Our customer builds feed units for a large packaging machine maker, who asks them for a lower price every January. They need a 750 W, 200 V AC servo motor with a 17-bit encoder built in, without gearing or brake, to run on the separate drive they already use. We'd make 20,000 a year. I want the works cost under 85 euros, with room to come down, so spend on tooling where it saves on every motor.

It gives 2.39 N m at 3000 rpm, 7.16 N m for 3 s, and runs up to 5000 rpm. It bolts to an existing gearbox: NEMA 34 face, 86 mm square, 73 mm pilot 2 mm high, four 6 mm holes on a 69.6 mm square, screws put in from the motor's side. The shaft end is 16 mm h6, 26 mm long, with a 5 mm key 25 mm long and an M5 thread; its tip is 45 mm from the face. It takes 390 N across its middle and 150 N along it, toward the motor. Oil splashes the flange; the body needs IP65. The air is at 40 C, the mounting plate is 250 x 250 x 6 mm, and the winding is class F. There's 130 mm behind the face and 60 mm from the shaft's centre on the cable side. Elsewhere stay inside the flange. Keep it under 3 kg without cables. Their 7.5 mm power cable and 5.5 mm encoder cable run forward, toward the flange. They want to change the encoder in their own workshop without disturbing the bearings.

We're a small-motor works. We have no needle winder and no money for one, and assembly is by hand, so no angle should be set by eye.

# The design

**1. What the gearbox does to the shaft**

- 750 W at 3000 rpm (314 rad/s) is 2.39 N m. The peak is three times that.
- The 390 N acts 32 mm in front of the face. With bearing centres 11 and 86 mm behind it, the rear bearing takes 390 × 43 / 75 = 224 N and the front one 614 N.
- The 150 N along the shaft must end in the front bracket, which is bolted to the gearbox.

**2. The encoder goes behind the rear bearing**

Between winding and bearing it would sit in the winding's heat, and the bearing would have to come off to reach it. Behind the bearing, it is under a cover of its own. From the face, the front bracket reaches 21 mm, the frame adds 60, the rear bracket 11.5 and the cover 25: 117.5 mm in all.

**3. A core that our winders can reach**

- The stator is 75 mm outside, 44 in the bore and 49 long. The peak pulls 7.16 / 0.022 = 325 N round the bore, or 0.048 N/mm² of its surface.
- Twelve teeth face eight poles, with one coil on each tooth. A distributed winding would cross over its neighbours, with longer ends and more hand work.
- A closed ring needs a needle, which we don't have. A 2 mm lane for it would also take about 10 of the 35 mm² in each coil side. Twelve loose segments can be wound, but must then be handled and aligned one by one.
- So each lamination is a chain. Its yoke is sheared behind every slot up to a 0.4 mm hinge, and right through at one seam. The stack opens, is wound in layers, and closes.
- Each coil has 150 turns of 0.425 mm wire. Four lie in parallel per phase, so the estimated 4.9 A gives 1.2 A per wire, or 8.6 A/mm².
- A film liner wraps each coil side, and moulded caps cover the tooth ends. One cap serves both ends, which needs one mould and helps the price.

**4. Smooth torque from one rotor core part**

Twelve teeth and eight poles cog every 15 degrees. Two magnet rows offset by 7.5 degrees cancel the main part of that. The poles lie 3.75 degrees off the keyway, so the same sintered core, turned over, gives the offset from one press tool. The 16 neodymium magnets are bonded and wrapped with glass tape, which runs 0.5 mm from the stator.

**5. An extruded frame between two castings**

- A die-cast can would need 60 mm long holes cored for the tie bolts. Even from both ends, a 4.5 mm hole narrows to 2.4 mm at 2 degrees of draft, too tight for an M4 bolt. An extrusion has these holes, and the groove that clocks the stack, for nothing. That serves the price.
- The corners are recessed, so the mounting screws go in from behind.
- The frame, 6063-T6, is shrunk onto the core by 0.13 mm, or 0.07 to 0.19 over the tolerances. At 95 C aluminium outgrows steel by 75 mm × 75 K × 11e-6 = 0.06 mm, so even the loosest pair still grips, though by barely 0.01 mm.
- Four M4 bolts at 1.5 N m clamp with 4 × 1.5 / (0.2 × 0.004) = 7.5 kN. At a friction of 0.1 and 38 mm radius, each joint holds 28 N m against the 7.16 N m peak.

**6. One bearing locates, the other slides**

- A 6004 in front is held by a circlip on each ring. Its 614 N compares with a dynamic rating of about 9.4 kN, which gives (9.4 / 0.614)³ million turns, or 20,000 h at 3000 rpm.
- A 6202 slides in the rear bracket, so that shaft and housing can grow apart. A wave washer preloads it with 60 N.
- The C45 shaft is weakest in bending at its 19 mm circlip groove: 390 × 37 N mm gives 21 MPa, or 64 with a notch factor of 3, against a fatigue strength of about 250.
- At peak torque the output key takes 7160 / 8 = 895 N on 22.5 × 2 mm, or 20 MPa.

**7. An encoder that comes off in layers**

- A complete bought encoder would carry another maker's margin. One reflective sensor on our own board reads a 26 mm glass disc, which serves the price.
- The sensor gap is 1.75 mm, with 0.5 allowed either way. Heat changes it by about 92 mm × 75 K × 11e-6 = 0.08 mm. The 150 N can add the circlips' 0.2 mm of play and the bearing's own, which has yet to be worked out.
- The disc is centred within 0.005 mm on its hub, and the hub's play on the shaft adds 0.01 mm. At the 10.7 mm track radius that is 0.08 degrees, or 29 counts of 17 bits, so each motor is calibrated and the board stores the correction.
- The hub is set on a gauge and locked by a set screw on a flat of the shaft.

**8. Oil, water and pulled cables**

- The seal in the pilot has its open side toward the gearbox oil. An O-ring seals the cover, and liquid sealant the frame's joints.
- Each cable enters a moulded cap through a grommet. A crimp ring on the jacket sits behind the cap's wall in epoxy, so the jacket takes the pull.
- The power cable leaves straight forward. The encoder cable leaves at 45 degrees, to pass the power cap.
- Inside, the cores run in loops round the axis, so rear bracket and cover can stand off while they are connected.

**9. How the pieces are made at 20,000 a year**

- Brackets and cover: die-cast A380, with faces, seats, holes and threads machined. Draft and cored holes are in the shape.
- Frame: extruded, sawn, bored, reamed for dowels, painted.
- Laminations: progressive die, 0.35 mm electrical steel with bonding varnish.
- Shaft: turned, milled, hardened under the seal, ground between centres.
- Tooth caps and encoder base: moulded PPS. Cable caps: moulded PBT.
- Slot liners: die-cut and creased. Gaskets and grommets: moulded NBR.
- Bought: bearings, seal, magnets, glass disc, sensor, connectors, screws.

**10. Assembly and service**

1. Bond and open the stack, fit liners, caps and pins, wind, close, solder on the connection board, mask its phase holes and varnish.
2. Press the dowels into the frame, warm it to 180 C and drop the core in against its shoulder; a tab sets its angle.
3. Press the rotor cores, each in its own nest, onto one key between the balance rings, fit magnets and wrap, magnetise, balance, and press on the rear bearing.
4. Pot each cable in its cap and screw the caps to rear bracket and cover.
5. Fit front bearing, rotor and seal to the front bracket. Lower the stator over the rotor, solder each phase core into the hole marked with its colour (the marks aren't modelled yet), close and tighten the bolts crosswise.
6. Set the disc, fit encoder base and board, plug in, close the cover, calibrate.

To change the encoder, take off cover and board, lift the base over the disc, and draw off the hub. The bearings stay in place.

**11. Check against the brief**

- Torque, 5000 rpm on 200 V: to be tested. Estimates are 15.5 A at the peak and 180 V for rated torque at top speed.
- Their drive: not shown; ask the buyer for its encoder protocol and peak current.
- 17-bit encoder: resolution met by the sensor, with 512 steps on each of 256 lines; accuracy to be tested.
- Shaft loads: met for strength, by the figures above. The brief names no bearing life, so ask whether 20,000 h will do.
- Gearbox face and shaft end: met; 86 mm square, 73 × 2 mm pilot, four 6 mm holes on 69.6 mm; shaft 16 mm h6, 26 long, 5 × 25 mm key, M5, tip at 45 mm.
- Room: met; 117.5 of 130 mm behind the face, 53 of 60 mm on the cable side, and inside the flange elsewhere.
- Mass: met, at about 2.5 kg of 3.
- IP65 and oil: to be tested.
- Class F at 40 C: to be tested; the winding is estimated near 110 C.
- Cables forward: met, though the encoder cable starts out at 45 degrees.
- Encoder change: met for the bearings. Missed for a workshop without a test stand, since a new encoder must be calibrated on one. The board must instead learn its correction on the motor, from a rotor held by direct current and then coasting; whether that is accurate enough has to be tested.
- No angle set by eye: met by tab, dowels, keys and pegs, and by a fixture pin in the connection board, which would fit twelve ways. With symmetrical fixings, rear bracket, encoder base and cover would also fit half a turn round. So one corner of bracket and cover is left solid, which leaves the cover three screws, and the base's two screws stand 170 degrees apart. Turned round, the bracket stands on its dowel, a base screw misses its thread by 4.9 mm, and a cover screw finds no hole. A rotor core could go on without being turned over, so the press has a nest for each of the two, set to the shaft's keyway and grooved for the core's ribs. The eight ribs alone would fit either way up, so a sprung tongue in the nest also enters the core's keyway. On a core that is the wrong way up the ribs then lie 2.3 mm off, more than their width of 1.5, and it doesn't go in.
- 85 euros: not costed; a priced parts list with the hand work is due before tooling is ordered. The extruded frame, the shared core and tooth cap, and our own encoder serve it.

Trade-offs, and what they leave open:

- With both sizes at their tight limits, the frame's hoop stress is 0.19 / 75 × 70,000 = 177 MPa, just over the alloy's least proof stress of 170, and the 2.2 mm walls at the recessed corners take more. This isn't solved: less shrink would lose the grip, so the frame needs a stronger alloy or the core a narrower tolerance.
- A phase plug rated for 115 C, warmed by its own current too, would reach an estimated 112 to 114 C. That is too little margin at 200 V, where a softened plug could short, so the phase cores are soldered straight into the connection board. It costs hand work with the rear bracket held off. The cores' insulation bears 125 C, only 11 above the estimate, so measure it at the board on the first samples, and have the buyer confirm that their cable has such cores.
- The winding has no temperature sensor; the drive's overload trip must guard it, and whether theirs can be set to 4.9 A is still to be asked.

The model that follows doesn't yet have the board's learning, the colour marks at the phase holes or a cure for the frame's overstress, and these hold up its release.

design.py (build123d, millimetres) builds the pieces and their assembly, and ends with product, the parts list, where each made piece names the folder of its shop programs. Its other words: bodies: what moves as one, the first standing still; joins: how the copies of a body hold; joints: a tree, each at 0 in the pose drawn; flexible: thin and springy; cables: drawn only; order: each copy with the way it comes from, and how far; show: about six seconds of the product at work; stands: false if it is held, hung or bolted down; mounted: what a wall, door or bench holds; in_place: wound, tied or threaded where it sits; yearly: how many are made in a year; spec: the ratings, loads, sizes and flows of such a product; drives: what moves each axis; tolerances: datums, sizes and fits that matter, by piece. Part 1 of 2:

FILE: design.py
"""750 W, 200 V AC servo motor with a 17-bit optical encoder: 80 mm frame, 12 teeth, 8 poles."""
import math

from build123d import *


# Stations (names ending in _AT) run along the shaft, from the flange face toward the encoder.
# Round pieces are built about z, with y pointing to the cable caps.

# Flange: NEMA 34 mounting face
FLANGE, FLANGE_THICK, FLANGE_CLIP = 86, 8, 5
AXIS_HEIGHT = FLANGE / 2
PILOT_D, PILOT_HIGH = 73, 2
MOUNT_PITCH, MOUNT_HOLE, MOUNT_SINK = 69.6, 6, 7.5
CORNER_D, CORNER_LONG = 113.6, 3.5  # the corners are turned behind the face

# Body
BODY, LOBE, LOBE_R, RECESS_R = 80, 52, 3, 7
FRAME_AT, FRAME_LONG, REAR_LONG = 21, 60, 11.5
REAR_AT = FRAME_AT + FRAME_LONG
COVER_AT = REAR_AT + REAR_LONG
TOP = BODY / 2
TIE_X, TIE_Y, TIE_HOLE, TIE_SEAT, TIE_NOTCH_R = 22, 35.5, 4.5, 5.5, 4
TIE_LONG, TIE_FREE, TIE_THREAD = 80, 6, 14.5  # the thread lies deep in the front bracket
LOCK_WASHER = (4.1, 7, 1.2)  # DIN 7980
SPRING_WASHER = (3.1, 6.2, 0.8)  # DIN 127 B
DOWEL, DOWEL_LONG, DOWEL_OUT = 5, 10, 3.5  # one in each end of the frame clocks the bracket by a cored pocket

# Shop sizes
DRAFT, CORE_DRAFT, PIN_DRAFT, STOCK, CAST_R = 1, 2.5, 2, 0.5, 0.8  # die castings
LEAD = 0.5  # lead-in chamfers
SLIP = 0.04  # taken off a spigot
PITCH = {2.5: 0.45, 3: 0.5, 4: 0.7, 5: 0.8}
TAP_DRILL = {2.5: 2.05, 3: 2.5, 4: 3.3, 5: 4.2}
POINT_ANGLE = 140

# Shaft end: 16 h6 with a JIS B 1301 key
SHAFT_D, SHAFT_OUT, SHAFT_END_LONG, STEP_D = 16, 45, 26, 20
KEY, KEY_LONG, KEYWAY_DEEP, KEY_ANGLE = 5, 25, 3, 15
END_THREAD, END_SINK = 5, 5.6
RELIEF_WIDE, RELIEF_DEEP = 1.2, 0.2  # grinding relief at the step
END_THREAD_DEEP = 12
KEYWAY = KEY - 0.02  # P9

# Bearings and oil seal
SEAL_D = 30
SEAL_WIDE, SEAL_STOP_D = 5, 28.6
FRONT_BEARING, FRONT_BEARING_AT = (20, 42, 12), 5  # 6004
REAR_BEARING, REAR_BEARING_AT = (15, 35, 11), 80.5  # 6202
FRONT_SEAT_D, REAR_SEAT_D = FRONT_BEARING[1] - 0.02, REAR_BEARING[1] + 0.02  # N7 holds the front ring, and the rear one slides in G7
FRONT_RELIEF_D = 37  # clears the inner ring and the seals
JOURNAL_OVER, SEAL_LAND_D = 0.006, STEP_D - 0.02  # k5 journals; the h8 land lets the front bearing slide over it
BORE_CLIP_T, BORE_GROOVE_D, BORE_GROOVE_WIDE = 1.75, 44.5, 1.85  # DIN 472
SHAFT_CLIP_T, SHAFT_GROOVE_D, SHAFT_GROOVE_WIDE = 1.2, 19, 1.3  # DIN 471
WAVE_OD, WAVE_ID, WAVE_T, WAVE_HIGH = 34.6, 29, 0.4, 1.7
COLLAR_AT = FRONT_BEARING_AT + FRONT_BEARING[2]
TAIL_AT = REAR_BEARING_AT + REAR_BEARING[2]

# Stator
TEETH, STATOR_D, STATOR_BORE = 12, 75, 44
STACK_AT, LAMINATIONS, LAMINATION_T = 27, 140, 0.35
TOOTH_WIDE, TIP_BACK, YOKE, SLOT_MOUTH, SLOT_R = 6, 23.1, 33, 2.4, 0.4
HINGE, HINGE_HOLE, SEAM_NOTCH, SLIT = 0.4, 0.8, 2.4, 0.02  # the yoke is sheared behind each slot, up to a hinge or the seam's notch
ALIGN_D, ALIGN_R = 1.6, 34.2
SHRINK = 0.13  # the frame is shrunk onto the stack, and still grips the smallest one at 95 C
STACK_BAND = 0.045  # either way, on the laminations' diameter
SEAT_GROWTH, SEAT_SLIP = 0.05, 0.02  # the stack opens the frame's seats as it is shrunk in; the brackets' spigots slip into the opened seats
TAB_WIDE, TAB_HIGH, TAB_R, TAB_PLAY = 3, 1.2, 0.5, 0.2  # clocks the stack in the frame
FRAME_FRONT_BORE, FRAME_RAW_BORE, SPIGOT_LONG = 74.4, 73, 2
LINER_T, LINER_OVER, LINER_LAP, LINER_PLAY = 0.2, 1.5, 3.5, 0.05
INSULATOR_R, INSULATOR_WIDE, INSULATOR_HIGH, TIP_WALL_WIDE, TIP_WALL_HIGH = 35.4, 14, 7.4, 9, 4.8
SADDLE, SADDLE_R, WRAP_ROOM, ALIGN_PEG_D = 2, 0.8, 1, 1.5
TURNS, WIRE_D, COIL_END_IN, COIL_END_OUT = 150, 0.425, 2.6, 5.2
PIN, PIN_R, PIN_SPREAD, PIN_DEEP, PIN_LONG, PIN_PRESS = 0.64, 34, 4.5, 3, 6.4, 0.06
RING_BOARD_T, RING_BOARD_D, RING_BOARD_HOLE, PIN_HOLE, INDEX_HOLE = 1.6, 70.8, 43, 1.2, 1.5
TAPE_T, TAPE_FROM, TAPE_WIDE = 0.25, -4, 12  # lines the rear bracket round pins and board
TOOTH_ANGLE = 360 / TEETH
STATOR_TURN = TOOTH_ANGLE / 2  # no pin stands under the cores' entry or the earth screw
STACK = LAMINATIONS * LAMINATION_T
STACK_END_AT = STACK_AT + STACK
FRAME_BORE = STATOR_D - SHRINK
RING_BOARD_AT = STACK_END_AT + INSULATOR_HIGH + WRAP_ROOM
RATED_AMPS = 4.9

# The phase cores are soldered into a row of holes in the board, which lies over a slot, clear of the end turns
PHASE_HOLE, PHASE_PITCH, PHASE_PAD_R, PHASE_PAD_ANGLE = 1.2, 3, 28, -90
PHASE_LOOP_OVER = 2.3  # from the board to the middle of the cores' loop

# Rotor
POLES, SKEW, AIR_GAP, WRAP_T = 8, 7.5, 0.5, 0.25
MAGNET_T, MAGNET_EDGE, MAGNET_ARC, GLUE = 3.5, 1.4, 39.5, 0.03
RIB_WIDE, RIB_HIGH = 1.5, 0.8
CORE_BORE, CORE_PRESS, COLLAR_D = 22, 0.03, 25
CORE_KEY, CORE_KEY_LONG, CORE_KEY_DEEP, CORE_KEY_PLAY = 4, 20, 2.5, 0.1  # clocks both rows
CORE_KEYWAY = CORE_KEY - 0.02  # P9
BALANCE_D, BALANCE_T, BALANCE_HOLES, BALANCE_HOLE, BALANCE_PCD = 41, 2, 12, 3, 31.5
TAIL_D, TAIL_PLAY, TAIL_END_AT, TAIL_SINK, TAIL_FLAT, TAIL_FLAT_LONG = 8, 0.02, 103.5, 3, 0.5, 6
MAGNET_R = STATOR_BORE / 2 - AIR_GAP - WRAP_T
CORE_R = MAGNET_R - MAGNET_T
ROW_LONG = STACK / 2

# Inside of the brackets
FRONT_WEB, FRONT_ROOM_R, FRONT_BOSS_R, FRONT_BOSS_AT = 2, 35.8, 24.2, 20.4
FRONT_RIBS, FRONT_RIB_WIDE, FRONT_RIB_TOP = 8, 2.5, 15
BAY_R, BAY_FROM, BAY_TO, TIE_BAY_TO, BAY_CORNER_R = 37.6, 9, 23.6, 17, 3
POCKET_X, POCKET_Y, POCKET_D, POCKET_DEEP, FRONT_POCKET_DEEP = 35.5, 21.5, 5.4, 5, 15  # in the side lobes
REAR_ROOM_R, REAR_ROOM_DRAFT, REAR_STEP, REAR_STEP_R, REAR_BOSS_R, REAR_BOSS_LONG = 36.4, 1.5, 9, 32.8, 20, 2
REAR_SPIGOT_LONG = REAR_AT - STACK_END_AT - 0.5  # it shuts the stack in
REAR_FLOOR = TAIL_AT + WAVE_HIGH - REAR_AT
PLATEAU_D, PLATEAU = 73, 15  # carries the encoder and centres the cover
BASE_PILOT_D, BASE_PILOT_HIGH, HUB_ROOM_D, TAIL_HOLE = 30, 1.5, 22, 9
O_RING_BORE, O_RING_CORD, O_GROOVE_D, O_GROOVE_WIDE, O_GROOVE_FROM = 70, 1.5, 70.7, 2.1, 12.1
LUG_BOSS_R, LUG_BOSS_TOP, LUG_R, EARTH_ANGLE, BASE_ANGLES = 3.2, 10, 28, 180, (40, 210)  # the encoder base fits one way only

# Encoder cover
DOME_R, DOME_HIGH, DOME_CROWN_R, DOME_CORNER_R = 39.6, 25, 110, 13
EAR_THICK, EAR_X, EAR_Y, EAR_HOLE = 5, 36.5, 22.5, 3.4
EAR_THREAD = 8
PAD_WIDE, PAD_LONG, PAD_CORNER_R, PAD_EDGE_R, PAD_BLEND_R, PAD_ROOT = 36, 21.5, 5, 1.5, 1, 14
DOME_WALL, DOME_ROOM_R, COVER_BORE_DEEP, PAD_ROOM_WIDE, PAD_WALL = 2.5, 36, 4.2, 30, 2.7

# Encoder: one reflective sensor under the board reads a glass disc. The board comes off, and the base lifts over the disc.
BASE_AT = REAR_AT + PLATEAU
BASE_FLOOR, BASE_WALL_R, BASE_WALL, BASE_EAR_T, BASE_EAR_R = 1.5, 21.5, 1.8, 2, 4.2
POST_D, POST_HOLE, POST_ANGLES, PEG_D, PEG_HOLE, PEG_ANGLES = 4.8, 1.9, (60, 180, 300), 1.4, 1.5, (0, 150)
HUB_D, HUB_BARREL, HUB_PILOT_LONG, HUB_SCREW_LONG = 18, 5.2, 1.5, 5
DISC_D, DISC_BORE, DISC_T, TRACK_R = 26, 11.6, 1, 10.7  # the disc of the iC-PZ2656
SENSOR_HIGH, OPTIC_GAP = 0.9, 1.75  # the sensor allows 0.5 either way; the hub is slid onto a gauge before it is locked
ENCODER_BOARD_AT, ENCODER_BOARD_T, ENCODER_BOARD_D, ENCODER_BOARD_HOLE, BOARD_SCREW_HOLE = 106.2, 1.2, 49, 8, 2.4
SOCKET, SOCKET_Y, SOCKET_PITCH, SOCKET_PLUG = (9.5, 4.05, 4.25), 17, 1.25, (7.5, 5.7, 2.9)  # JST GH, five ways
DISC_AT = ENCODER_BOARD_AT - SENSOR_HIGH - OPTIC_GAP - DISC_T
HUB_AT = DISC_AT - HUB_BARREL
ENCODER_TOP_AT = ENCODER_BOARD_AT + ENCODER_BOARD_T

# Cable caps: x along the motor, z up from the top face
CAP_SEAT, CAP_RECESS_R, CAP_HOLE, CAP_DRAFT = 4, 2.8, 2.8, 1.5
CAP_WALL, CAP_SHOULDER, CAP_RELIEF = 1.6, 1, 0.4
GASKET_T, GASKET_ROOM, GASKET_LAND, SPOUT_WALL = 1.6, 1.2, 1.5, 0.85
GROMMET_WALL, CABLE_SQUEEZE, CRIMP_WALL = 0.9, 0.2, 0.4
POWER_CAP = dict(at=70, long=22.5, wide=26.5, high=13, front_clip=0, rear_clip=4, bevel=(2.5, 6), crown_r=1.5, screw_x=14.7, screw_y=11,
                 cable=7.5, cable_z=6.2, entry=(0, 0), heading=0, collar=11.6, collar_long=2.5,
                 boss=4.1, seat=2.2, crimp=4, jacket=8.5, slot=(10, 4), slot_at=87, spout=3.6)
ENCODER_CAP = dict(at=97.3, long=16.5, wide=27, high=9.8, front_clip=7.5, rear_clip=2.5, bevel=(2, 4), crown_r=0.7, screw_x=10.7, screw_y=11,
                   cable=5.5, cable_z=4.5, entry=(2.9, 8.9), heading=-45, collar=8.6, collar_long=2,
                   boss=3.8, seat=1.8, crimp=2.5, jacket=6, slot=(9, 4), slot_at=108.2, spout=5)

# Cable ends
POWER_PLUG, POWER_PLUG_PITCH, PHASE_CORE = (13, 11.8, 6.5), 3.96, 1.7
SIGNAL_PLUG, SIGNAL_PLUG_PITCH, SIGNAL_CORE = (23, 6, 14), 2.5, 1
SLEEVE_WALL, SLEEVE_LONG, SLEEVE_NECK = 0.45, 19, 6
MARKER_D, MARKER_LONG, MARKER_BEHIND = 3.4, 8, 12

# Service loops: the cores run round the axis, so that rear bracket and cover can be drawn back with their caps on
PHASE_LOOP_R, PHASE_LANE, PHASE_BEND = 30, 2, 5.3
LACING_T, LACING_WIDE, LACING_ANGLES = 0.3, 1.5, (15, -15, -45)  # it keeps the three phases one flat loop
SIGNAL_LOOP_R, SIGNAL_BEND, SIGNAL_LOOP_DROP = 32.5, 3.3, 0.5

UP = (Align.CENTER, Align.CENTER, Align.MIN)
DOWN = (Align.CENTER, Align.CENTER, Align.MAX)
TIES = [(i * TIE_X, j * TIE_Y) for i in (1, -1) for j in (1, -1)]
CORNERS = ((1, 1), (1, -1), (-1, -1))  # the fourth, opposite the dowel, is left solid: rear bracket and cover fit one way only
EARS = [(i * EAR_X, j * EAR_Y) for i, j in CORNERS]
POCKETS = [(i * POCKET_X, -j * POCKET_Y) for i, j in CORNERS]  # on a plane that looks forward, where y is reversed
DOWEL_XY = (POCKET_X, -POCKET_Y)
MOUNTS = [(i * MOUNT_PITCH / 2, j * MOUNT_PITCH / 2) for i in (1, -1) for j in (1, -1)]
PIN_ANGLES = [STATOR_TURN + k * TOOTH_ANGLE + side * PIN_SPREAD for k in range(TEETH) for side in (-1, 1)]


def tan(degrees):
    return math.tan(math.radians(degrees))


def polar(r, degrees):
    return r * math.cos(math.radians(degrees)), r * math.sin(math.radians(degrees))


def above(z):
    return Plane.XY.offset(z)


def below(z):
    """The plane at z, looking down."""
    return Plane((0, 0, z), x_dir=(1, 0, 0), z_dir=(0, 0, -1))


def top_face(z):
    """The motor's top face at z, looking out."""
    return Plane((0, TOP, z), x_dir=(1, 0, 0), z_dir=(0, 1, 0))


def section(points):
    """A half section of (r, z) points, to revolve about z; a third figure rounds that corner."""
    with BuildSketch(Plane.XZ) as half:
        with BuildLine():
            Polyline(*[p[:2] for p in points], close=True)
        make_face()
        for r, z, corner in [p for p in points if len(p) == 3]:
            fillet(half.vertices().sort_by_distance((r, z, 0))[0], corner)
    return half.sketch


def band(r0, r1, z0, z1):
    return section([(r0, z0), (r1, z0), (r1, z1), (r0, z1)])


def drill_depth(d, deep):
    """How deep the full diameter is drilled for a blind thread."""
    return deep + 3 * PITCH[d]


def drilled_hole(d, deep):
    """A blind hole, from z = 0 downward."""
    with BuildPart() as hole:
        revolve(section([(0, 0), (d / 2, 0), (d / 2, -deep), (0, -deep - d / 2 / tan(POINT_ANGLE / 2))]), Axis.Z)
    return hole.part


def tapped_hole(d, deep, sink=None):
    """A countersunk blind thread, from z = 0 downward."""
    r, drilled, mouth = TAP_DRILL[d] / 2, drill_depth(d, deep), (sink or d + 0.4) / 2
    with BuildPart() as hole:
        revolve(section([(0, 0), (mouth, 0), (d / 2, d / 2 - mouth), (d / 2, -deep), (r, -deep), (r, -drilled),
                         (0, -drilled - r / tan(POINT_ANGLE / 2))]), Axis.Z)
    return hole.part


def core_pin(d, deep):
    """A tapered pin of the die, from z = 0 downward."""
    with BuildPart() as pin:
        Cone(d / 2 - deep * tan(PIN_DRAFT), d / 2, deep, align=DOWN)
        fillet(pin.edges().sort_by(Axis.Z)[0], 0.6)
    return pin.part


def body_outline(plane, grow=0.0, top=0.0):
    """The square with recessed corners that frame and brackets share."""
    with BuildSketch(plane) as outline:
        Rectangle(BODY + 2 * grow, LOBE + 2 * grow)
        with Locations((0, top / 2)):
            Rectangle(LOBE + 2 * grow, BODY + 2 * grow + top)
        fillet([v for v in outline.vertices() if max(abs(v.X), abs(v.Y)) > LOBE / 2 + 1], LOBE_R + grow)
        fillet([v for v in outline.vertices() if max(abs(v.X), abs(v.Y)) < LOBE / 2 + 1], RECESS_R - grow)
    return outline.sketch


# ---------------------------------------------------------------- housing

# Turned profiles, (r, z), each in the order in which it is cut
FRONT_SPIGOT_R = (FRAME_FRONT_BORE + SEAT_GROWTH - SEAT_SLIP) / 2
FRONT_SPIGOT = [(FRONT_SPIGOT_R - LEAD, FRAME_AT + SPIGOT_LONG), (FRONT_SPIGOT_R, FRAME_AT + SPIGOT_LONG - LEAD), (FRONT_SPIGOT_R, FRAME_AT)]
FRONT_SEAT = [(FRONT_SEAT_D / 2 + LEAD, FRONT_BOSS_AT), (FRONT_SEAT_D / 2, FRONT_BOSS_AT - LEAD), (FRONT_SEAT_D / 2, FRONT_BEARING_AT),
              (FRONT_RELIEF_D / 2, FRONT_BEARING_AT), (FRONT_RELIEF_D / 2, FRONT_BEARING_AT - LEAD), (SEAL_STOP_D / 2, FRONT_BEARING_AT - LEAD),
              (SEAL_STOP_D / 2, SEAL_WIDE - PILOT_HIGH)]
SEAL_SEAT = [(SEAL_D / 2 + LEAD * tan(30), -PILOT_HIGH), (SEAL_D / 2, LEAD - PILOT_HIGH), (SEAL_D / 2, SEAL_WIDE - PILOT_HIGH)]
FRONT_FACE = [(PILOT_D / 2 - 0.3, -PILOT_HIGH), (PILOT_D / 2, 0.3 - PILOT_HIGH), (PILOT_D / 2, 0), (CORNER_D / 2 - LEAD, 0), (CORNER_D / 2, LEAD),
              (CORNER_D / 2, CORNER_LONG)]


def front_room_plan(plane, inset=0.0):
    """Round, with bays that hollow out the lobes; they are shorter beside the tie bolts and the dowel."""
    with BuildSketch(plane) as plan:
        Circle(FRONT_ROOM_R - inset)
        for turn in (0, 90, 180, 270):
            for side in (1, -1):
                to = TIE_BAY_TO if turn in (0, 180) or (turn, side) == (270, -1) else BAY_TO
                with Locations(Rot(Z=turn) * Pos(side * (BAY_FROM + to) / 2, BAY_R - inset)):
                    RectangleRounded(to - BAY_FROM - 2 * inset, BAY_R / 2, BAY_CORNER_R - inset, align=(Align.CENTER, Align.MAX))
    return plan.sketch


def front_room(crest):
    """Room for the end turns, and pockets between the ribs that carry the bearing boss"""
    lean, boss = (crest - FRONT_RIB_TOP) * tan(PIN_DRAFT), FRONT_BOSS_AT + STOCK
    with BuildPart() as room:
        with BuildSketch(below(FRONT_RIB_TOP)):
            add(front_room_plan(Plane.XY, lean))
            Circle(FRONT_BOSS_R + lean, mode=Mode.SUBTRACT)
            with PolarLocations(FRONT_ROOM_R, FRONT_RIBS):
                Rectangle(FRONT_ROOM_R, FRONT_RIB_WIDE, mode=Mode.SUBTRACT)
            offset(amount=-2.2)  # rounded corners
            offset(amount=2.2)
        extrude(amount=FRONT_RIB_TOP - FRONT_WEB, taper=CORE_DRAFT)
        fillet(room.edges().group_by(Axis.Z)[0], 1.2)
        extrude(front_room_plan(below(crest)), crest - FRONT_RIB_TOP, taper=PIN_DRAFT)
        with Locations((0, 0, FRONT_RIB_TOP)):
            Cone(FRONT_BOSS_R + lean, FRONT_BOSS_R + (crest - boss) * tan(PIN_DRAFT), boss - FRONT_RIB_TOP, align=UP, mode=Mode.SUBTRACT)
    return room.part


def front_casting():
    nose, joint, crest = -PILOT_HIGH - STOCK, FRAME_AT + STOCK, FRAME_AT + SPIGOT_LONG + STOCK
    pilot, spigot = PILOT_D / 2 + STOCK, FRONT_SPIGOT_R + STOCK
    with BuildPart() as casting:
        with BuildSketch(above(-STOCK)) as flange:
            Rectangle(FLANGE, FLANGE)
            chamfer(flange.vertices(), FLANGE_CLIP)
        extrude(amount=FLANGE_THICK + STOCK, taper=DRAFT)
        extrude(body_outline(above(FLANGE_THICK), (FRAME_AT - FLANGE_THICK) * tan(DRAFT)), joint - FLANGE_THICK, taper=DRAFT)
        fillet(casting.faces().filter_by(Plane.XY).sort_by(Axis.Z)[1].inner_wires()[0].edges(), 1)
        revolve(section([(0, nose), (pilot, nose), (pilot + 0.15, -STOCK, CAST_R), (pilot + 1.5, -STOCK), (pilot + 1.5, joint),
                         (spigot + 0.15, joint, 0.6), (spigot, crest), (0, crest)]), Axis.Z)
        add(front_room(crest), mode=Mode.SUBTRACT)
        seat, seal, floor = FRONT_SEAT_D / 2 - 0.3, SEAL_STOP_D / 2 - 0.3, FRONT_BEARING_AT + STOCK
        revolve(section([(0, joint), (seat, joint), (seat - (joint - floor) * tan(1.5), floor, CAST_R), (seal, floor), (seal - 0.3, nose), (0, nose)]),
                Axis.Z, mode=Mode.SUBTRACT)
        # cored holes
        for places, top, d, deep in ((MOUNTS, FLANGE_THICK, MOUNT_HOLE - STOCK, FLANGE_THICK + 2), (TIES, joint, TIE_HOLE - 0.1, TIE_FREE),
                                     (TIES, joint - TIE_FREE + 1, TAP_DRILL[4] - 0.1, 10.5), ([DOWEL_XY], joint, POCKET_D, FRONT_POCKET_DEEP + STOCK)):
            pin = core_pin(d, deep)
            with Locations(*[(x, y, top) for x, y in places]):
                add(pin, mode=Mode.SUBTRACT)
    return casting.part


def make_front_bracket():
    far, crest = FLANGE, FRAME_AT + SPIGOT_LONG
    with BuildPart() as bracket:
        add(front_casting())
        revolve(section([(0, -PILOT_HIGH), *FRONT_FACE, (far, CORNER_LONG), (far, -far), (0, -far)]), Axis.Z, mode=Mode.SUBTRACT)
        revolve(section([(0, FRONT_BOSS_AT), (FRONT_BOSS_R + 2, FRONT_BOSS_AT), (FRONT_BOSS_R + 2, crest), *FRONT_SPIGOT, (far, FRAME_AT), (far, far), (0, far)]),
                Axis.Z, mode=Mode.SUBTRACT)
        revolve(section([(0, FRONT_BOSS_AT), *FRONT_SEAT, *SEAL_SEAT[::-1], (0, -PILOT_HIGH)]), Axis.Z, mode=Mode.SUBTRACT)
        revolve(band(0, BORE_GROOVE_D / 2, COLLAR_AT, COLLAR_AT + BORE_GROOVE_WIDE), Axis.Z, mode=Mode.SUBTRACT)
        with PolarLocations(FLANGE / 2, 4):  # the edges of the face are broken
            Box(LEAD * math.sqrt(2), FLANGE, LEAD * math.sqrt(2), rotation=(0, 45, 0), mode=Mode.SUBTRACT)
        with Locations(*[(x, y, FLANGE_THICK) for x, y in MOUNTS]):
            CounterSinkHole(MOUNT_HOLE / 2, MOUNT_SINK / 2, FLANGE_THICK, 90)
        clearance, thread = drilled_hole(TIE_HOLE, TIE_FREE), tapped_hole(4, TIE_THREAD)
        with Locations(*[(x, y, FRAME_AT) for x, y in TIES]):
            add([clearance, thread], mode=Mode.SUBTRACT)
    return bracket.part


STACK_STOP, DOWEL_DEEP = STACK_AT - FRAME_AT, DOWEL_LONG - DOWEL_OUT + 1
FRAME_SEAT = [(FRAME_BORE / 2 + LEAD, FRAME_LONG), (FRAME_BORE / 2, FRAME_LONG - LEAD), (FRAME_BORE / 2, STACK_STOP), (FRAME_FRONT_BORE / 2, STACK_STOP),
              (FRAME_FRONT_BORE / 2, LEAD), (FRAME_FRONT_BORE / 2 + LEAD, 0)]


def frame_profile():
    with BuildSketch() as profile:
        add(body_outline(Plane.XY))
        Circle(FRAME_RAW_BORE / 2, mode=Mode.SUBTRACT)
        with Locations(*TIES):
            Circle(TIE_HOLE / 2, mode=Mode.SUBTRACT)
        with Locations(Rot(Z=STATOR_TURN) * Pos(STATOR_D / 2, 0)):  # the groove for the stack's tab
            RectangleRounded(2 * (TAB_HIGH + TAB_PLAY), TAB_WIDE + 2 * TAB_PLAY, TAB_R, mode=Mode.SUBTRACT)
    return profile.sketch


def make_frame():
    with BuildPart() as frame:
        extrude(frame_profile(), FRAME_LONG)
        revolve(section([(0, FRAME_LONG), *FRAME_SEAT, (0, 0)]), Axis.Z, mode=Mode.SUBTRACT)
        hole = drilled_hole(DOWEL, DOWEL_DEEP)
        with Locations(Pos(*DOWEL_XY, FRAME_LONG), Pos(*DOWEL_XY) * Rot(X=180)):
            add(hole, mode=Mode.SUBTRACT)
    return frame.part


REAR_SPIGOT_R, PLATEAU_R, BASE_PILOT_R = (FRAME_BORE + SEAT_GROWTH - SEAT_SLIP) / 2, (PLATEAU_D - SLIP) / 2, (BASE_PILOT_D - SLIP) / 2
REAR_SPIGOT = [(REAR_SPIGOT_R - 0.3, -REAR_SPIGOT_LONG), (REAR_SPIGOT_R, 0.3 - REAR_SPIGOT_LONG), (REAR_SPIGOT_R, 0)]
REAR_SEAT = [(REAR_SEAT_D / 2 + LEAD, -REAR_BOSS_LONG), (REAR_SEAT_D / 2, LEAD - REAR_BOSS_LONG), (REAR_SEAT_D / 2, REAR_FLOOR), (WAVE_ID / 2 - 2, REAR_FLOOR)]
REAR_FACE = [(BASE_PILOT_R - 0.3, PLATEAU + BASE_PILOT_HIGH), (BASE_PILOT_R, PLATEAU + BASE_PILOT_HIGH - 0.3), (BASE_PILOT_R, PLATEAU),
             (PLATEAU_R - 0.3, PLATEAU), (PLATEAU_R, PLATEAU - 0.3), (PLATEAU_R, REAR_LONG)]
LUG_ANGLES = (*BASE_ANGLES, EARTH_ANGLE)
POWER_SCREWS = [(side * POWER_CAP["screw_y"], POWER_CAP["at"] + POWER_CAP["screw_x"] - REAR_AT) for side in (1, -1)]
TOP_WALL = 8  # radial holes are through at this depth


def rear_wall(z):
    """The radius of the rear bracket's room."""
    return REAR_ROOM_R - (z + REAR_SPIGOT_LONG + STOCK) * tan(REAR_ROOM_DRAFT)


def rear_casting():
    nose, boss_end, back, plateau, slope = -REAR_SPIGOT_LONG - STOCK, -REAR_BOSS_LONG - STOCK, REAR_LONG + STOCK, PLATEAU + STOCK, tan(CORE_DRAFT)
    foot = LUG_BOSS_R + (REAR_FLOOR - LUG_BOSS_TOP) * slope
    with BuildPart() as boss:
        revolve(section([(0, LUG_BOSS_TOP), (LUG_BOSS_R, LUG_BOSS_TOP), (foot, REAR_FLOOR, 0.6), (foot + 0.7, REAR_FLOOR), (0, REAR_FLOOR + 1)]), Axis.Z)
    with BuildPart() as casting:
        extrude(body_outline(above(-STOCK), top=STOCK), back + STOCK, taper=DRAFT)
        with BuildSketch(below(back)):
            for x, y in TIES:
                with Locations((x + math.copysign(TIE_NOTCH_R, x), y + math.copysign(TIE_NOTCH_R, y))):
                    lean = (back - TIE_SEAT) * slope
                    RectangleRounded(4 * TIE_NOTCH_R + 2 * lean, 4 * TIE_NOTCH_R + 2 * lean, TIE_NOTCH_R + lean)
        extrude(amount=back - TIE_SEAT, taper=CORE_DRAFT, mode=Mode.SUBTRACT)
        spigot, rim, pilot = REAR_SPIGOT_R + STOCK, PLATEAU_R + STOCK, BASE_PILOT_R + STOCK
        revolve(section([(0, nose), (spigot, nose), (spigot + 0.15, -STOCK, 0.6), (spigot + 0.8, -STOCK), (spigot + 0.8, 1), (0, 1)]), Axis.Z)
        revolve(section([(0, back - 1), (rim + 0.75, back - 1), (rim + 0.75, back), (rim + 0.15, back, 0.6), (rim, plateau), (pilot + 0.15, plateau, CAST_R),
                         (pilot, plateau + BASE_PILOT_HIGH), (HUB_ROOM_D / 2 + 0.15, plateau + BASE_PILOT_HIGH), (HUB_ROOM_D / 2, PLATEAU, CAST_R),
                         (0, PLATEAU)]), Axis.Z)
        # room for the board and the cores, with bosses for the encoder's screws and the earth lug
        with BuildPart(mode=Mode.SUBTRACT) as room:
            revolve(section([(0, nose), (REAR_ROOM_R, nose), (rear_wall(REAR_STEP), REAR_STEP), (REAR_STEP_R, REAR_FLOOR),
                             (REAR_BOSS_R + (REAR_FLOOR - boss_end) * slope, REAR_FLOOR), (REAR_BOSS_R, boss_end), (0, boss_end)]), Axis.Z)
            fillet([e for e in room.edges().filter_by(GeomType.CIRCLE) if e.center().Z > 0], 1.5)
            with Locations(*[polar(LUG_R, angle) for angle in LUG_ANGLES]):
                add(boss.part, mode=Mode.SUBTRACT)
        seat, floor = REAR_SEAT_D / 2 - 0.3, REAR_FLOOR - STOCK
        revolve(section([(0, boss_end), (seat, boss_end), (seat - (floor - boss_end) * tan(1.5), floor, CAST_R), (WAVE_ID / 2 - 0.5, floor),
                         (WAVE_ID / 2 - 1.5, REAR_FLOOR + STOCK, CAST_R), (TAIL_HOLE / 2 + 0.2, REAR_FLOOR + STOCK), (TAIL_HOLE / 2, PLATEAU), (0, PLATEAU)]),
                Axis.Z, mode=Mode.SUBTRACT)
        # cored holes and pockets
        for places, pin in ((POCKETS, core_pin(POCKET_D, POCKET_DEEP + STOCK)), (TIES, core_pin(TIE_HOLE - STOCK, TIE_SEAT + 2))):
            with Locations(below(-STOCK)):
                with Locations(*places):
                    add(pin, mode=Mode.SUBTRACT)
    return casting.part


def make_rear_bracket():
    far = BODY
    with BuildPart() as bracket:
        add(rear_casting())
        revolve(section([(0, -far), (0, REAR_FLOOR), *REAR_SEAT[-2::-1], (REAR_BOSS_R + 2, -REAR_BOSS_LONG), (REAR_BOSS_R + 2, -REAR_SPIGOT_LONG), *REAR_SPIGOT,
                         (far, 0), (far, -far)]), Axis.Z, mode=Mode.SUBTRACT)
        revolve(section([(0, far), (0, PLATEAU + BASE_PILOT_HIGH), *REAR_FACE, (far, REAR_LONG), (far, far)]), Axis.Z, mode=Mode.SUBTRACT)
        revolve(band(O_GROOVE_D / 2, PLATEAU_R + 1, O_GROOVE_FROM, O_GROOVE_FROM + O_GROOVE_WIDE), Axis.Z, mode=Mode.SUBTRACT)
        with Locations(top_face(0)):
            Box(far, far, 2, align=UP, mode=Mode.SUBTRACT)
        with Locations(*TIES):
            Cylinder(TIE_HOLE / 2, TIE_SEAT, align=UP, mode=Mode.SUBTRACT)
        thread = tapped_hole(3, EAR_THREAD)  # it runs out into the pocket
        with Locations(*[(x, y, REAR_LONG) for x, y in EARS]):
            add(thread, mode=Mode.SUBTRACT)
        with Locations(*[polar(LUG_R, angle) for angle in LUG_ANGLES]):
            Cylinder(3 / 2, far, mode=Mode.SUBTRACT)
        with BuildSketch(top_face(POWER_CAP["slot_at"] - REAR_AT)):
            SlotOverall(*POWER_CAP["slot"])
        with BuildSketch(top_face(POWER_SCREWS[0][1])):
            with Locations(*[(x, 0) for x, z in POWER_SCREWS]):
                Circle(2.5 / 2)
        extrude(amount=-TOP_WALL, mode=Mode.SUBTRACT)
    return bracket.part


def make_wall_tape():
    """It has a window for the cores, which is as small as the spout's bore."""
    wall = [(rear_wall(z) - GLUE, z) for z in (TAPE_FROM, TAPE_FROM + TAPE_WIDE)]
    with BuildPart() as tape:
        revolve(section([*wall, *[(r - TAPE_T, z) for r, z in wall[::-1]]]), Axis.Z)
        with BuildSketch(top_face(POWER_CAP["slot_at"] - REAR_AT)):
            SlotOverall(*spout_bore(POWER_CAP))
        extrude(amount=-TOP_WALL, mode=Mode.SUBTRACT)
    return tape.part


COVER_SEAT = [(PLATEAU_D / 2 + 0.8 * tan(25), 0), (PLATEAU_D / 2, 0.8), (PLATEAU_D / 2, COVER_BORE_DEEP)]
SIGNAL_SCREWS = [(side * ENCODER_CAP["screw_y"], ENCODER_CAP["at"] + ENCODER_CAP["screw_x"] - COVER_AT) for side in (1, -1)]


def dome_section(r, start, draft, inset):
    """Half of the dome: a drafted wall from radius r at z = start, a round corner and a shallow crown."""
    with BuildSketch(Plane.XZ) as half:
        Polygon((0, start), (r, start), (r - (DOME_HIGH + 1 - start) * tan(draft), DOME_HIGH + 1), (0, DOME_HIGH + 1), align=None)
        with Locations((0, DOME_HIGH - DOME_CROWN_R)):
            Circle(DOME_CROWN_R - inset, mode=Mode.INTERSECT)
        fillet([v for v in half.vertices() if v.X > 1 and v.Y > start + 1], DOME_CORNER_R - inset)
    return half.sketch


def cover_room():
    """The encoder's room, and the pocket under the pad"""
    with BuildPart() as room:
        revolve(dome_section(DOME_ROOM_R, -STOCK, 1.5, DOME_WALL), Axis.Z)
        with BuildSketch(above(-STOCK)) as pocket:
            Circle(DOME_ROOM_R - 0.1)
            with Locations((0, PAD_ROOT + 4)):
                Rectangle(PAD_ROOM_WIDE, BODY, align=(Align.CENTER, Align.MIN), mode=Mode.INTERSECT)
            fillet(pocket.vertices(), 2.5)
        pocket = extrude(amount=PAD_LONG - PAD_WALL + STOCK, taper=2, mode=Mode.PRIVATE)
        add(pocket.fillet(1.5, pocket.edges().group_by(Axis.Z)[-1]))
    return room.part


def cover_casting():
    mouth = DOME_R + STOCK * tan(DRAFT)
    with BuildPart() as casting:
        dome = revolve(dome_section(mouth, -STOCK, DRAFT, 0), Axis.Z)
        with BuildPart() as pad:
            with BuildSketch(above(-STOCK)):
                with Locations((0, PAD_ROOT)):
                    Rectangle(PAD_WIDE, TOP + STOCK + 0.2 - PAD_ROOT, align=(Align.CENTER, Align.MIN))
            extrude(amount=PAD_LONG + STOCK, taper=DRAFT)
            fillet(pad.faces().sort_by(Axis.Z)[-1].edges().filter_by(Axis.Y), PAD_CORNER_R)
            fillet([e for e in pad.faces().sort_by(Axis.Y)[-1].edges() if e.center().Z > 0], PAD_EDGE_R)
        fillet([e for e in new_edges(dome, pad.part, combined=casting.part) if e.center().Z > 0], PAD_BLEND_R)
        with BuildSketch(above(-STOCK)):  # the ears carry on the body's side lobes
            add(body_outline(Plane.XY, -REAR_LONG * tan(DRAFT)))
            Rectangle(BODY, 2 * polar(mouth, 45)[1], mode=Mode.INTERSECT)
        extrude(amount=EAR_THICK + STOCK, taper=DRAFT)
        add(cover_room(), mode=Mode.SUBTRACT)
    return casting.part


def make_encoder_cover():
    far = BODY
    with BuildPart() as cover:
        add(cover_casting())
        revolve(section([(0, -far), (far, -far), (far, 0), *COVER_SEAT, (0, COVER_BORE_DEEP)]), Axis.Z, mode=Mode.SUBTRACT)
        with Locations(top_face(0)):
            Box(far, far, 2, align=UP, mode=Mode.SUBTRACT)
        with Locations(*EARS):
            Cylinder(EAR_HOLE / 2, EAR_THICK, align=UP, mode=Mode.SUBTRACT)
        with BuildSketch(top_face(ENCODER_CAP["slot_at"] - COVER_AT)):
            SlotOverall(*ENCODER_CAP["slot"])
        with BuildSketch(top_face(SIGNAL_SCREWS[0][1])):
            with Locations(*[(x, 0) for x, z in SIGNAL_SCREWS]):
                Circle(2.5 / 2)
        extrude(amount=-TOP_WALL, mode=Mode.SUBTRACT)
    return cover.part


# ---------------------------------------------------------------- stator

SLIT_FROM, HINGE_R = YOKE / math.cos(math.pi / TEETH), STATOR_D / 2 - HINGE - HINGE_HOLE / 2
SEAM_ANGLE, *HINGE_ANGLES = [180 + (k + 0.5) * TOOTH_ANGLE for k in range(TEETH)]


def slot_outline():
    """One slot, between the tooth on +x and the next."""
    half = TOOTH_ANGLE / 2
    mouth = TIP_BACK * tan(half) - SLOT_MOUTH / 2 / math.cos(math.radians(half))
    side = [(TIP_BACK - 4, mouth - 4 * tan(half)), (TIP_BACK, mouth), (TIP_BACK, TOOTH_WIDE / 2), (YOKE, TOOTH_WIDE / 2)]
    other = [tuple(Vector(u, -v).rotate(Axis.Z, TOOTH_ANGLE))[:2] for u, v in side[::-1]]
    return [*side, (YOKE, YOKE * tan(half)), *other]


def slot_face():
    with BuildSketch() as slot:
        Polygon(*slot_outline(), align=None)
        fillet([v for v in slot.vertices() if TIP_BACK < math.hypot(v.X, v.Y) < SLIT_FROM - 0.1], SLOT_R)
    return slot.sketch


def make_lamination():
    """A chain of twelve teeth. The stack is opened at its seam until the teeth stand apart, wound in layers, and closed again."""
    slot = slot_face()
    with BuildPart() as lamination:
        with BuildSketch():
            Circle(STATOR_D / 2)
            with Locations((STATOR_D / 2, 0)):
                RectangleRounded(2 * TAB_HIGH, TAB_WIDE, TAB_R)
            Circle(STATOR_BORE / 2, mode=Mode.SUBTRACT)
            with PolarLocations(0, TEETH):
                add(slot, mode=Mode.SUBTRACT)
            with PolarLocations(ALIGN_R, TEETH):
                Circle(ALIGN_D / 2, mode=Mode.SUBTRACT)
            with Locations(*[polar(HINGE_R, angle) for angle in HINGE_ANGLES]):
                Circle(HINGE_HOLE / 2, mode=Mode.SUBTRACT)
            with Locations(polar(STATOR_D / 2, SEAM_ANGLE)):
                Circle(SEAM_NOTCH / 2, mode=Mode.SUBTRACT)
            with PolarLocations(0, TEETH, SEAM_ANGLE):
                Rectangle(HINGE_R, SLIT, align=(Align.MIN, Align.CENTER), mode=Mode.SUBTRACT)
        extrude(amount=LAMINATION_T)
    return lamination.part


def beside_slot_middle(u, gap):
    """The point at u along the tooth on +x that lies gap short of the next slot's middle."""
    return Vector(u, u * tan(TOOTH_ANGLE / 2) - gap / math.cos(math.pi / TEETH))


def liner_path(inset=0.0):
    """The film's corners, inset from its outside: its lip, the tooth's tip, its flank, the yoke, and the flap that laps over the lip."""
    flap, lip, flank = LINER_PLAY + inset, LINER_PLAY + LINER_T + GLUE + inset, TOOTH_WIDE / 2 + inset
    tip, yoke, drift = TIP_BACK + inset, YOKE - inset, inset * math.sin(math.pi / TEETH)
    return [beside_slot_middle(TIP_BACK + LINER_LAP + 0.5 + drift, lip), beside_slot_middle(tip, lip), Vector(tip, flank), Vector(yoke, flank),
            beside_slot_middle(yoke, flap), beside_slot_middle(TIP_BACK + 0.5 + drift, flap)]


def make_slot_liner():
    """It wraps one side of a coil all round, so that two films part the phases and no turn can leave the slot."""
    outside, inside = liner_path(), liner_path(LINER_T)
    with BuildPart() as liner:
        with BuildSketch(above(-STACK / 2 - LINER_OVER)):
            with BuildLine():
                FilletPolyline(*outside, radius=SLOT_R)
                FilletPolyline(*inside, radius=SLOT_R - LINER_T)
                Line(outside[0], inside[0])
                Line(outside[-1], inside[-1])
            make_face()
        extrude(amount=STACK + 2 * LINER_OVER)
    return liner.part


def make_end_insulator():
    """The cap of the tooth on +x; z = 0 lies on the stack."""
    with BuildPart() as insulator:
        with BuildSketch():
            with Locations((YOKE, 0)):
                RectangleRounded(INSULATOR_WIDE, INSULATOR_WIDE, 0.4, align=(Align.MIN, Align.CENTER))
        extrude(amount=INSULATOR_HIGH, taper=0.6)
        Cone(INSULATOR_R, INSULATOR_R - INSULATOR_HIGH * tan(0.6), INSULATOR_HIGH, align=UP, mode=Mode.INTERSECT)
        with BuildSketch(Plane.YZ.offset(TIP_BACK - 0.5)) as saddle:
            Rectangle(TOOTH_WIDE, SADDLE, align=(Align.CENTER, Align.MIN))
            fillet(saddle.vertices().group_by(Axis.Y)[-1], SADDLE_R)
        extrude(amount=YOKE + 1 - TIP_BACK)
        with BuildSketch():
            with Locations((TIP_BACK, 0)):
                Rectangle(TIP_BACK - STATOR_BORE / 2 - 0.1, TIP_WALL_WIDE, align=(Align.MAX, Align.CENTER))
        extrude(amount=TIP_WALL_HIGH, taper=0.6)
        with Locations((ALIGN_R, 0, INSULATOR_HIGH)):
            Cylinder(0.9, WRAP_ROOM, align=UP)  # the board rests on this, over the wrapped wire ends
        with Locations((ALIGN_R, 0)):
            Cylinder(ALIGN_PEG_D / 2, 2, align=DOWN)
        with BuildSketch(below(INSULATOR_HIGH)):
            with Locations(*[Rot(Z=side * PIN_SPREAD) * Pos(PIN_R, 0) for side in (-1, 1)]):
                Rectangle(PIN - PIN_PRESS, PIN - PIN_PRESS)
        extrude(amount=PIN_DEEP, mode=Mode.SUBTRACT)
    return insulator.part


def make_coil():
    """The winding of the tooth on +x, about the middle of the stack, with both wire ends wrapped round their pins.

    A side has 35 mm2 inside its liner, which the turns fill to 73 % over their enamel.
    """
    inner, outer = TIP_BACK + LINER_T + 0.1, YOKE - LINER_T - 0.1
    with BuildPart() as coil:
        for u, end in ((inner, COIL_END_IN), (outer, COIL_END_OUT)):
            with BuildSketch(Plane.YZ.offset(u)):
                RectangleRounded(2 * beside_slot_middle(u, LINER_PLAY + 2 * (LINER_T + GLUE)).Y, STACK + 2 * (SADDLE + end), end + SADDLE_R)
        loft()
        with BuildSketch(Plane.YZ):
            RectangleRounded(TOOTH_WIDE + 2 * LINER_T + GLUE, STACK + 2 * SADDLE, SADDLE - LINER_OVER)
        extrude(amount=YOKE, mode=Mode.SUBTRACT)
        level = STACK / 2 + INSULATOR_HIGH + WRAP_ROOM / 2
        for side in (-1, 1):
            turn = Rot(Z=side * PIN_SPREAD)
            with BuildLine() as lead:
                FilletPolyline(*[(turn * Pos(r, 0, z)).position for r, z in ((PIN_R - 3, level - 2.5), (PIN_R - 3, level), (PIN_R - PIN / 2 - 0.2, level))], radius=0.8)
            with BuildSketch(Plane(lead.line @ 0, z_dir=lead.line % 0)):
                Circle(WIRE_D / 2)
            sweep(path=lead.line)
            with BuildSketch(above(level - WIRE_D)):
                with Locations(turn * Pos(PIN_R, 0)):
                    RectangleRounded(PIN + 2 * WIRE_D, PIN + 2 * WIRE_D, WIRE_D)
                    Rectangle(PIN, PIN, mode=Mode.SUBTRACT)
            extrude(amount=2 * WIRE_D)
    return coil.part


def make_terminal_pin():
    with BuildPart() as pin:
        Box(PIN, PIN, PIN_LONG, align=UP)
        chamfer(pin.edges().filter_by(Plane.XY), 0.15)
    return pin.part


# The row of holes for the phase cores, with y toward their loop and x outward
PHASE_ROW = Rot(Z=PHASE_PAD_ANGLE) * Pos(PHASE_PAD_R, 0)
PHASE_WAYS = {"U": -PHASE_PITCH, "V": 0, "W": PHASE_PITCH}
INDEX_XY = (PIN_R - 0.5, 0)  # a pin of the fixture that holds the stack's tab enters here

def make_connection_board():
    with BuildPart() as board:
        with BuildSketch():
            Circle(RING_BOARD_D / 2)
            Circle(RING_BOARD_HOLE / 2, mode=Mode.SUBTRACT)
            with Locations(*[polar(PIN_R, angle) for angle in PIN_ANGLES]):
                Circle(PIN_HOLE / 2, mode=Mode.SUBTRACT)
            with Locations(*[PHASE_ROW * Pos(x, 0) for x in PHASE_WAYS.values()]):
                Circle(PHASE_HOLE / 2, mode=Mode.SUBTRACT)
            with Locations(INDEX_XY):
                Circle(INDEX_HOLE / 2, mode=Mode.SUBTRACT)
        extrude(amount=RING_BOARD_T)
    return board.part


# ---------------------------------------------------------------- rotor

SEAT_FROM, SEAT_TO, SEAT_R = STACK_AT - BALANCE_T, STACK_END_AT + BALANCE_T, (CORE_BORE + CORE_PRESS) / 2
STEP_AT, SHAFT_GROOVE_AT, SHOULDER_R = SHAFT_END_LONG - SHAFT_OUT, FRONT_BEARING_AT - SHAFT_GROOVE_WIDE, REAR_BEARING[0] / 2 + 2.5
FRONT_JOURNAL_R, REAR_JOURNAL_R = (FRONT_BEARING[0] + JOURNAL_OVER) / 2, (REAR_BEARING[0] + JOURNAL_OVER) / 2
SHAFT_FRONT = [(SHAFT_D / 2 - LEAD, -SHAFT_OUT), (SHAFT_D / 2, LEAD - SHAFT_OUT), (SHAFT_D / 2, STEP_AT),
               (SEAL_LAND_D / 2 - LEAD, STEP_AT), (SEAL_LAND_D / 2, STEP_AT + 2 * LEAD), (SEAL_LAND_D / 2, SHAFT_GROOVE_AT),
               (FRONT_JOURNAL_R, FRONT_BEARING_AT), (FRONT_JOURNAL_R, COLLAR_AT), (COLLAR_D / 2, COLLAR_AT)]
TAIL_R, CORE_KEY_AT = (TAIL_D - TAIL_PLAY) / 2, STACK_AT + ROW_LONG
SHAFT_REAR = [(TAIL_R - LEAD, TAIL_END_AT), (TAIL_R, TAIL_END_AT - LEAD), (TAIL_R, TAIL_AT),
              (REAR_JOURNAL_R - LEAD, TAIL_AT), (REAR_JOURNAL_R, TAIL_AT - LEAD), (REAR_JOURNAL_R, REAR_BEARING_AT),
              (SHOULDER_R, REAR_BEARING_AT), (SHOULDER_R, SEAT_TO + 2), (SEAT_R, SEAT_TO), (SEAT_R, SEAT_FROM), (COLLAR_D / 2, SEAT_FROM)]


def make_shaft():
    with BuildPart() as shaft:
        revolve(section([(0, -SHAFT_OUT), *SHAFT_FRONT, *SHAFT_REAR[::-1], (TAIL_SINK / 2, TAIL_END_AT), (0, TAIL_END_AT - TAIL_SINK / 2)]), Axis.Z)
        revolve(band(SHAFT_GROOVE_D / 2, STEP_D, SHAFT_GROOVE_AT, FRONT_BEARING_AT), Axis.Z, mode=Mode.SUBTRACT)
        revolve(band(SHAFT_D / 2 - RELIEF_DEEP, STEP_D, STEP_AT - RELIEF_WIDE, STEP_AT), Axis.Z, mode=Mode.SUBTRACT)
        with BuildSketch(Plane.YZ.offset(SHAFT_D / 2 - KEYWAY_DEEP)):
            with Locations((0, -SHAFT_OUT)):
                SlotOverall(2 * KEY_LONG, KEYWAY, rotation=90)
        with BuildSketch(Plane.YZ.offset(CORE_BORE / 2 - CORE_KEY_DEEP)):
            with Locations((0, CORE_KEY_AT)):
                SlotOverall(CORE_KEY_LONG + 0.2, CORE_KEYWAY, rotation=90)
        with BuildSketch(Plane.YZ.offset(TAIL_D / 2 - TAIL_FLAT)):
            with Locations((0, TAIL_END_AT)):
                Rectangle(TAIL_D, 2 * TAIL_FLAT_LONG)
        extrude(amount=KEY, mode=Mode.SUBTRACT)
        thread = tapped_hole(END_THREAD, END_THREAD_DEEP, END_SINK)
        with Locations(below(-SHAFT_OUT)):
            add(thread, mode=Mode.SUBTRACT)
    return shaft.part


def make_key():
    with BuildPart() as key:
        with BuildSketch(Plane.YZ):
            SlotOverall(2 * KEY_LONG, KEY, rotation=90)
            Rectangle(KEY, KEY_LONG, align=(Align.CENTER, Align.MAX), mode=Mode.SUBTRACT)
        extrude(amount=KEY)
        chamfer([e for e in key.faces().sort_by(Axis.X)[-1].edges() if e.center().Z > 0.1], 0.3)
    return key.part


def make_core_key():
    with BuildPart() as key:
        with BuildSketch(Plane.YZ):
            SlotOverall(CORE_KEY_LONG, CORE_KEY, rotation=90)
        extrude(amount=CORE_KEY)
        chamfer(key.edges().filter_by(Plane.YZ), 0.2)
    return key.part


def core_keyway():
    with BuildSketch() as keyway:
        RectangleRounded(CORE_BORE / 2 - CORE_KEY_DEEP + CORE_KEY + 0.4, CORE_KEY + CORE_KEY_PLAY, 0.3, align=(Align.MIN, Align.CENTER))
    return keyway.sketch


def core_outline():
    """The poles lie half the skew from the keyway, so that a second core, turned over, gives the whole of it."""
    with BuildSketch() as outline:
        Circle(CORE_R)
        with PolarLocations(CORE_R, POLES, 180 / POLES + SKEW / 2):
            RectangleRounded(2 * RIB_HIGH, RIB_WIDE, 0.3)  # these ribs locate the magnets
    return outline.sketch


CORE_SEAT = [(CORE_BORE / 2 + LEAD, 0), (CORE_BORE / 2, LEAD), (CORE_BORE / 2, ROW_LONG - LEAD), (CORE_BORE / 2 + LEAD, ROW_LONG)]


def make_rotor_core():
    with BuildPart() as core:
        extrude(core_outline(), ROW_LONG)
        revolve(section([(0, 0), *CORE_SEAT, (0, ROW_LONG)]), Axis.Z, mode=Mode.SUBTRACT)
        extrude(core_keyway(), ROW_LONG, mode=Mode.SUBTRACT)
    return core.part


def make_magnet():
    half, seat = MAGNET_ARC / 2, CORE_R + GLUE
    with BuildPart() as magnet:
        with BuildSketch():
            with BuildLine():
                ThreePointArc(polar(seat, -half), (seat, 0), polar(seat, half))
                Line(polar(seat, half), polar(CORE_R + MAGNET_EDGE, half))
                ThreePointArc(polar(CORE_R + MAGNET_EDGE, half), (MAGNET_R, 0), polar(CORE_R + MAGNET_EDGE, -half))
                Line(polar(CORE_R + MAGNET_EDGE, -half), polar(seat, -half))
            make_face()
        extrude(amount=ROW_LONG - 2 * GLUE)
    return magnet.part


def make_magnet_wrap():
    with BuildPart() as wrap:
        revolve(band(MAGNET_R + GLUE, MAGNET_R + WRAP_T, 0, STACK), Axis.Z)
    return wrap.part


BALANCE_BORE = CORE_BORE + 0.15


def make_balance_ring():
    with BuildPart() as ring:
        with BuildSketch():
            Circle(BALANCE_D / 2)
            Circle(BALANCE_BORE / 2, mode=Mode.SUBTRACT)
            with PolarLocations(BALANCE_PCD / 2, BALANCE_HOLES):
                Circle(BALANCE_HOLE / 2, mode=Mode.SUBTRACT)  # these take the balancing putty
        extrude(amount=BALANCE_T)
    return ring.part


# ---------------------------------------------------------------- encoder

def make_encoder_base():
    high = ENCODER_BOARD_AT - BASE_AT
    ears = [angle - 180 for angle in BASE_ANGLES]  # the base stands half a turn round
    lean, outer, inner = high * tan(1), BASE_WALL_R + BASE_WALL / 2, BASE_WALL_R - BASE_WALL / 2
    with BuildPart() as base:
        revolve(section([(BASE_PILOT_D / 2 + 0.3, 0), (outer + lean, 0), (outer, high), (inner, high), (inner - lean, BASE_FLOOR, 0.5),
                         (BASE_PILOT_D / 2 + 0.05, BASE_FLOOR), (BASE_PILOT_D / 2 + 0.05, 0.25)]), Axis.Z)
        with BuildSketch():
            with Locations(*[Rot(Z=angle) for angle in ears]):
                SlotCenterPoint((BASE_WALL_R, 0), (LUG_R, 0), 2 * BASE_EAR_R)
            Circle(BASE_WALL_R, mode=Mode.SUBTRACT)
            with Locations(*[polar(LUG_R, angle) for angle in ears]):
                Circle(EAR_HOLE / 2, mode=Mode.SUBTRACT)
        extrude(amount=BASE_EAR_T)
        with Locations(*[polar(BASE_WALL_R, angle) for angle in POST_ANGLES]):
            Cone(POST_D / 2 + lean, POST_D / 2, high, align=UP)
        with Locations(*[(*polar(BASE_WALL_R, angle), BASE_FLOOR) for angle in POST_ANGLES]):
            Cone(POST_HOLE / 2 - 0.08, POST_HOLE / 2, high - BASE_FLOOR, align=UP, mode=Mode.SUBTRACT)
        with Locations(*[(*polar(BASE_WALL_R, angle), high) for angle in PEG_ANGLES]):  # these locate the board
            Cylinder(PEG_D / 2, ENCODER_BOARD_T, align=UP)
        chamfer(base.edges().group_by(Axis.Z)[-1], 0.3)
    return base.part


HUB_LONG, HUB_PILOT_R = HUB_BARREL + HUB_PILOT_LONG, DISC_BORE / 2 - GLUE
HUB_OUTSIDE = [(HUB_PILOT_R - 0.3, HUB_LONG), (HUB_PILOT_R, HUB_LONG - 0.3), (HUB_PILOT_R, HUB_BARREL), (HUB_D / 2, HUB_BARREL), (HUB_D / 2, 0)]
HUB_BORE = [(TAIL_D / 2 + 0.3, HUB_LONG), (TAIL_D / 2, HUB_LONG - 0.3), (TAIL_D / 2, 0.3), (TAIL_D / 2 + 0.3, 0)]


def make_encoder_hub():
    """A set screw locks it on the tail's flat; with that slack, it is drawn off by its barrel."""
    with BuildPart() as hub:
        revolve(section([*HUB_OUTSIDE, *HUB_BORE[::-1]]), Axis.Z)
        with BuildSketch(Plane.YZ):
            with Locations((0, HUB_BARREL / 2)):
                Circle(3 / 2)
        extrude(amount=HUB_D, mode=Mode.SUBTRACT)
    return hub.part


def make_code_disc():
    with BuildPart() as disc:
        revolve(band(DISC_BORE / 2, DISC_D / 2, 0, DISC_T), Axis.Z)
    return disc.part


def make_encoder_board():
    with BuildPart() as board:
        with BuildSketch():
            Circle(ENCODER_BOARD_D / 2)
            Circle(ENCODER_BOARD_HOLE / 2, mode=Mode.SUBTRACT)
            with Locations(*[polar(BASE_WALL_R, angle) for angle in POST_ANGLES]):
                Circle(BOARD_SCREW_HOLE / 2, mode=Mode.SUBTRACT)
            with Locations(*[polar(BASE_WALL_R, angle) for angle in PEG_ANGLES]):
                Circle(PEG_HOLE / 2, mode=Mode.SUBTRACT)
        extrude(amount=ENCODER_BOARD_T)
    return board.part


# ---------------------------------------------------------------- inner connectors

SOCKET_FLOOR, SOCKET_DEEP, SOCKET_KEY, SOCKET_GRIP = 0.6, 3, 1.6, 0.04


def socket_body(size, plug, deep):
    """Its mouth lies at y = 0 and looks to +y; a slot in its roof takes the plug's key."""
    with BuildPart() as socket:
        Box(*size, align=(Align.CENTER, Align.MAX, Align.MIN))
        with Locations((0, 0, SOCKET_FLOOR)):
            Box(plug[0] - SOCKET_GRIP, deep, plug[2], align=(Align.CENTER, Align.MAX, Align.MIN), mode=Mode.SUBTRACT)
            Box(SOCKET_KEY, deep, size[2], align=(Align.CENTER, Align.MAX, Align.MIN), mode=Mode.SUBTRACT)
    return socket.part


def plug_body(size, socket, ways, pitch, core):
    with BuildPart() as plug:
        Box(*size, align=(Align.CENTER, Align.MIN, Align.MIN))
        Box(SOCKET_KEY, size[1], socket[2] - SOCKET_FLOOR, align=(Align.CENTER, Align.MIN, Align.MIN))
        with BuildSketch(Plane.XZ.offset(-size[1])):
            with Locations((0, size[2] / 2)):
                with GridLocations(pitch, 0, ways, 1):
                    Rectangle(core + 0.05, core + 0.4)
        extrude(amount=2, mode=Mode.SUBTRACT)
    return plug.part


def make_board_socket():
    return socket_body(SOCKET, SOCKET_PLUG, SOCKET_DEEP)


def make_board_plug():
    return plug_body(SOCKET_PLUG, SOCKET, 5, SOCKET_PITCH, SIGNAL_CORE)


# ---------------------------------------------------------------- cable caps

def cap_screws(cap):
    return [(cap["screw_x"], side * cap["screw_y"]) for side in (1, -1)]


def cap_entry(cap):
    """The plane of the wall that the cable enters, looking into the cap."""
    return Plane((*cap["entry"], cap["cable_z"]), x_dir=(0, 0, 1), z_dir=(*polar(1, cap["heading"]), 0))


def cap_outline(cap, inset=0.0, boss=0.0, corner=0.5, entry=0.0):
    """The cap's plan, drawn in by inset, led round the screws at radius boss and kept entry behind the cable's wall."""
    with BuildSketch() as plan:
        Rectangle(cap["long"], cap["wide"], align=(Align.MIN, Align.CENTER))
        chamfer(plan.vertices().group_by(Axis.X)[-1], cap["rear_clip"])
        if cap["front_clip"]:
            chamfer(plan.vertices().group_by(Axis.X)[0], cap["front_clip"])
        if inset:
            offset(amount=-inset, kind=Kind.INTERSECTION)
        if entry:
            with Locations(Pos(*cap["entry"]) * Rot(Z=cap["heading"])):
                Rectangle(2 * entry, 2 * cap["wide"], mode=Mode.SUBTRACT)
        if boss:
            with Locations(*[(cap["screw_x"] - boss, y + math.copysign(cap["wide"] / 2 - boss, y)) for x, y in cap_screws(cap)]):
                RectangleRounded(cap["wide"], cap["wide"], boss, align=(Align.MIN, Align.CENTER), mode=Mode.SUBTRACT)
        offset(amount=-corner, kind=Kind.INTERSECTION)
        offset(amount=corner)
    return plan.sketch


def cable_way(cap):
    """The grommet's seat and the throat that the jacket passes, as a half section along the cable."""
    seat, throat = (cap["cable"] - CABLE_SQUEEZE) / 2 + GROMMET_WALL, cap["cable"] / 2 + 0.05
    return [(seat, -1), (seat, cap["seat"]), (throat, cap["seat"]), (throat, cap["seat"] + CAP_SHOULDER + 1.5)]
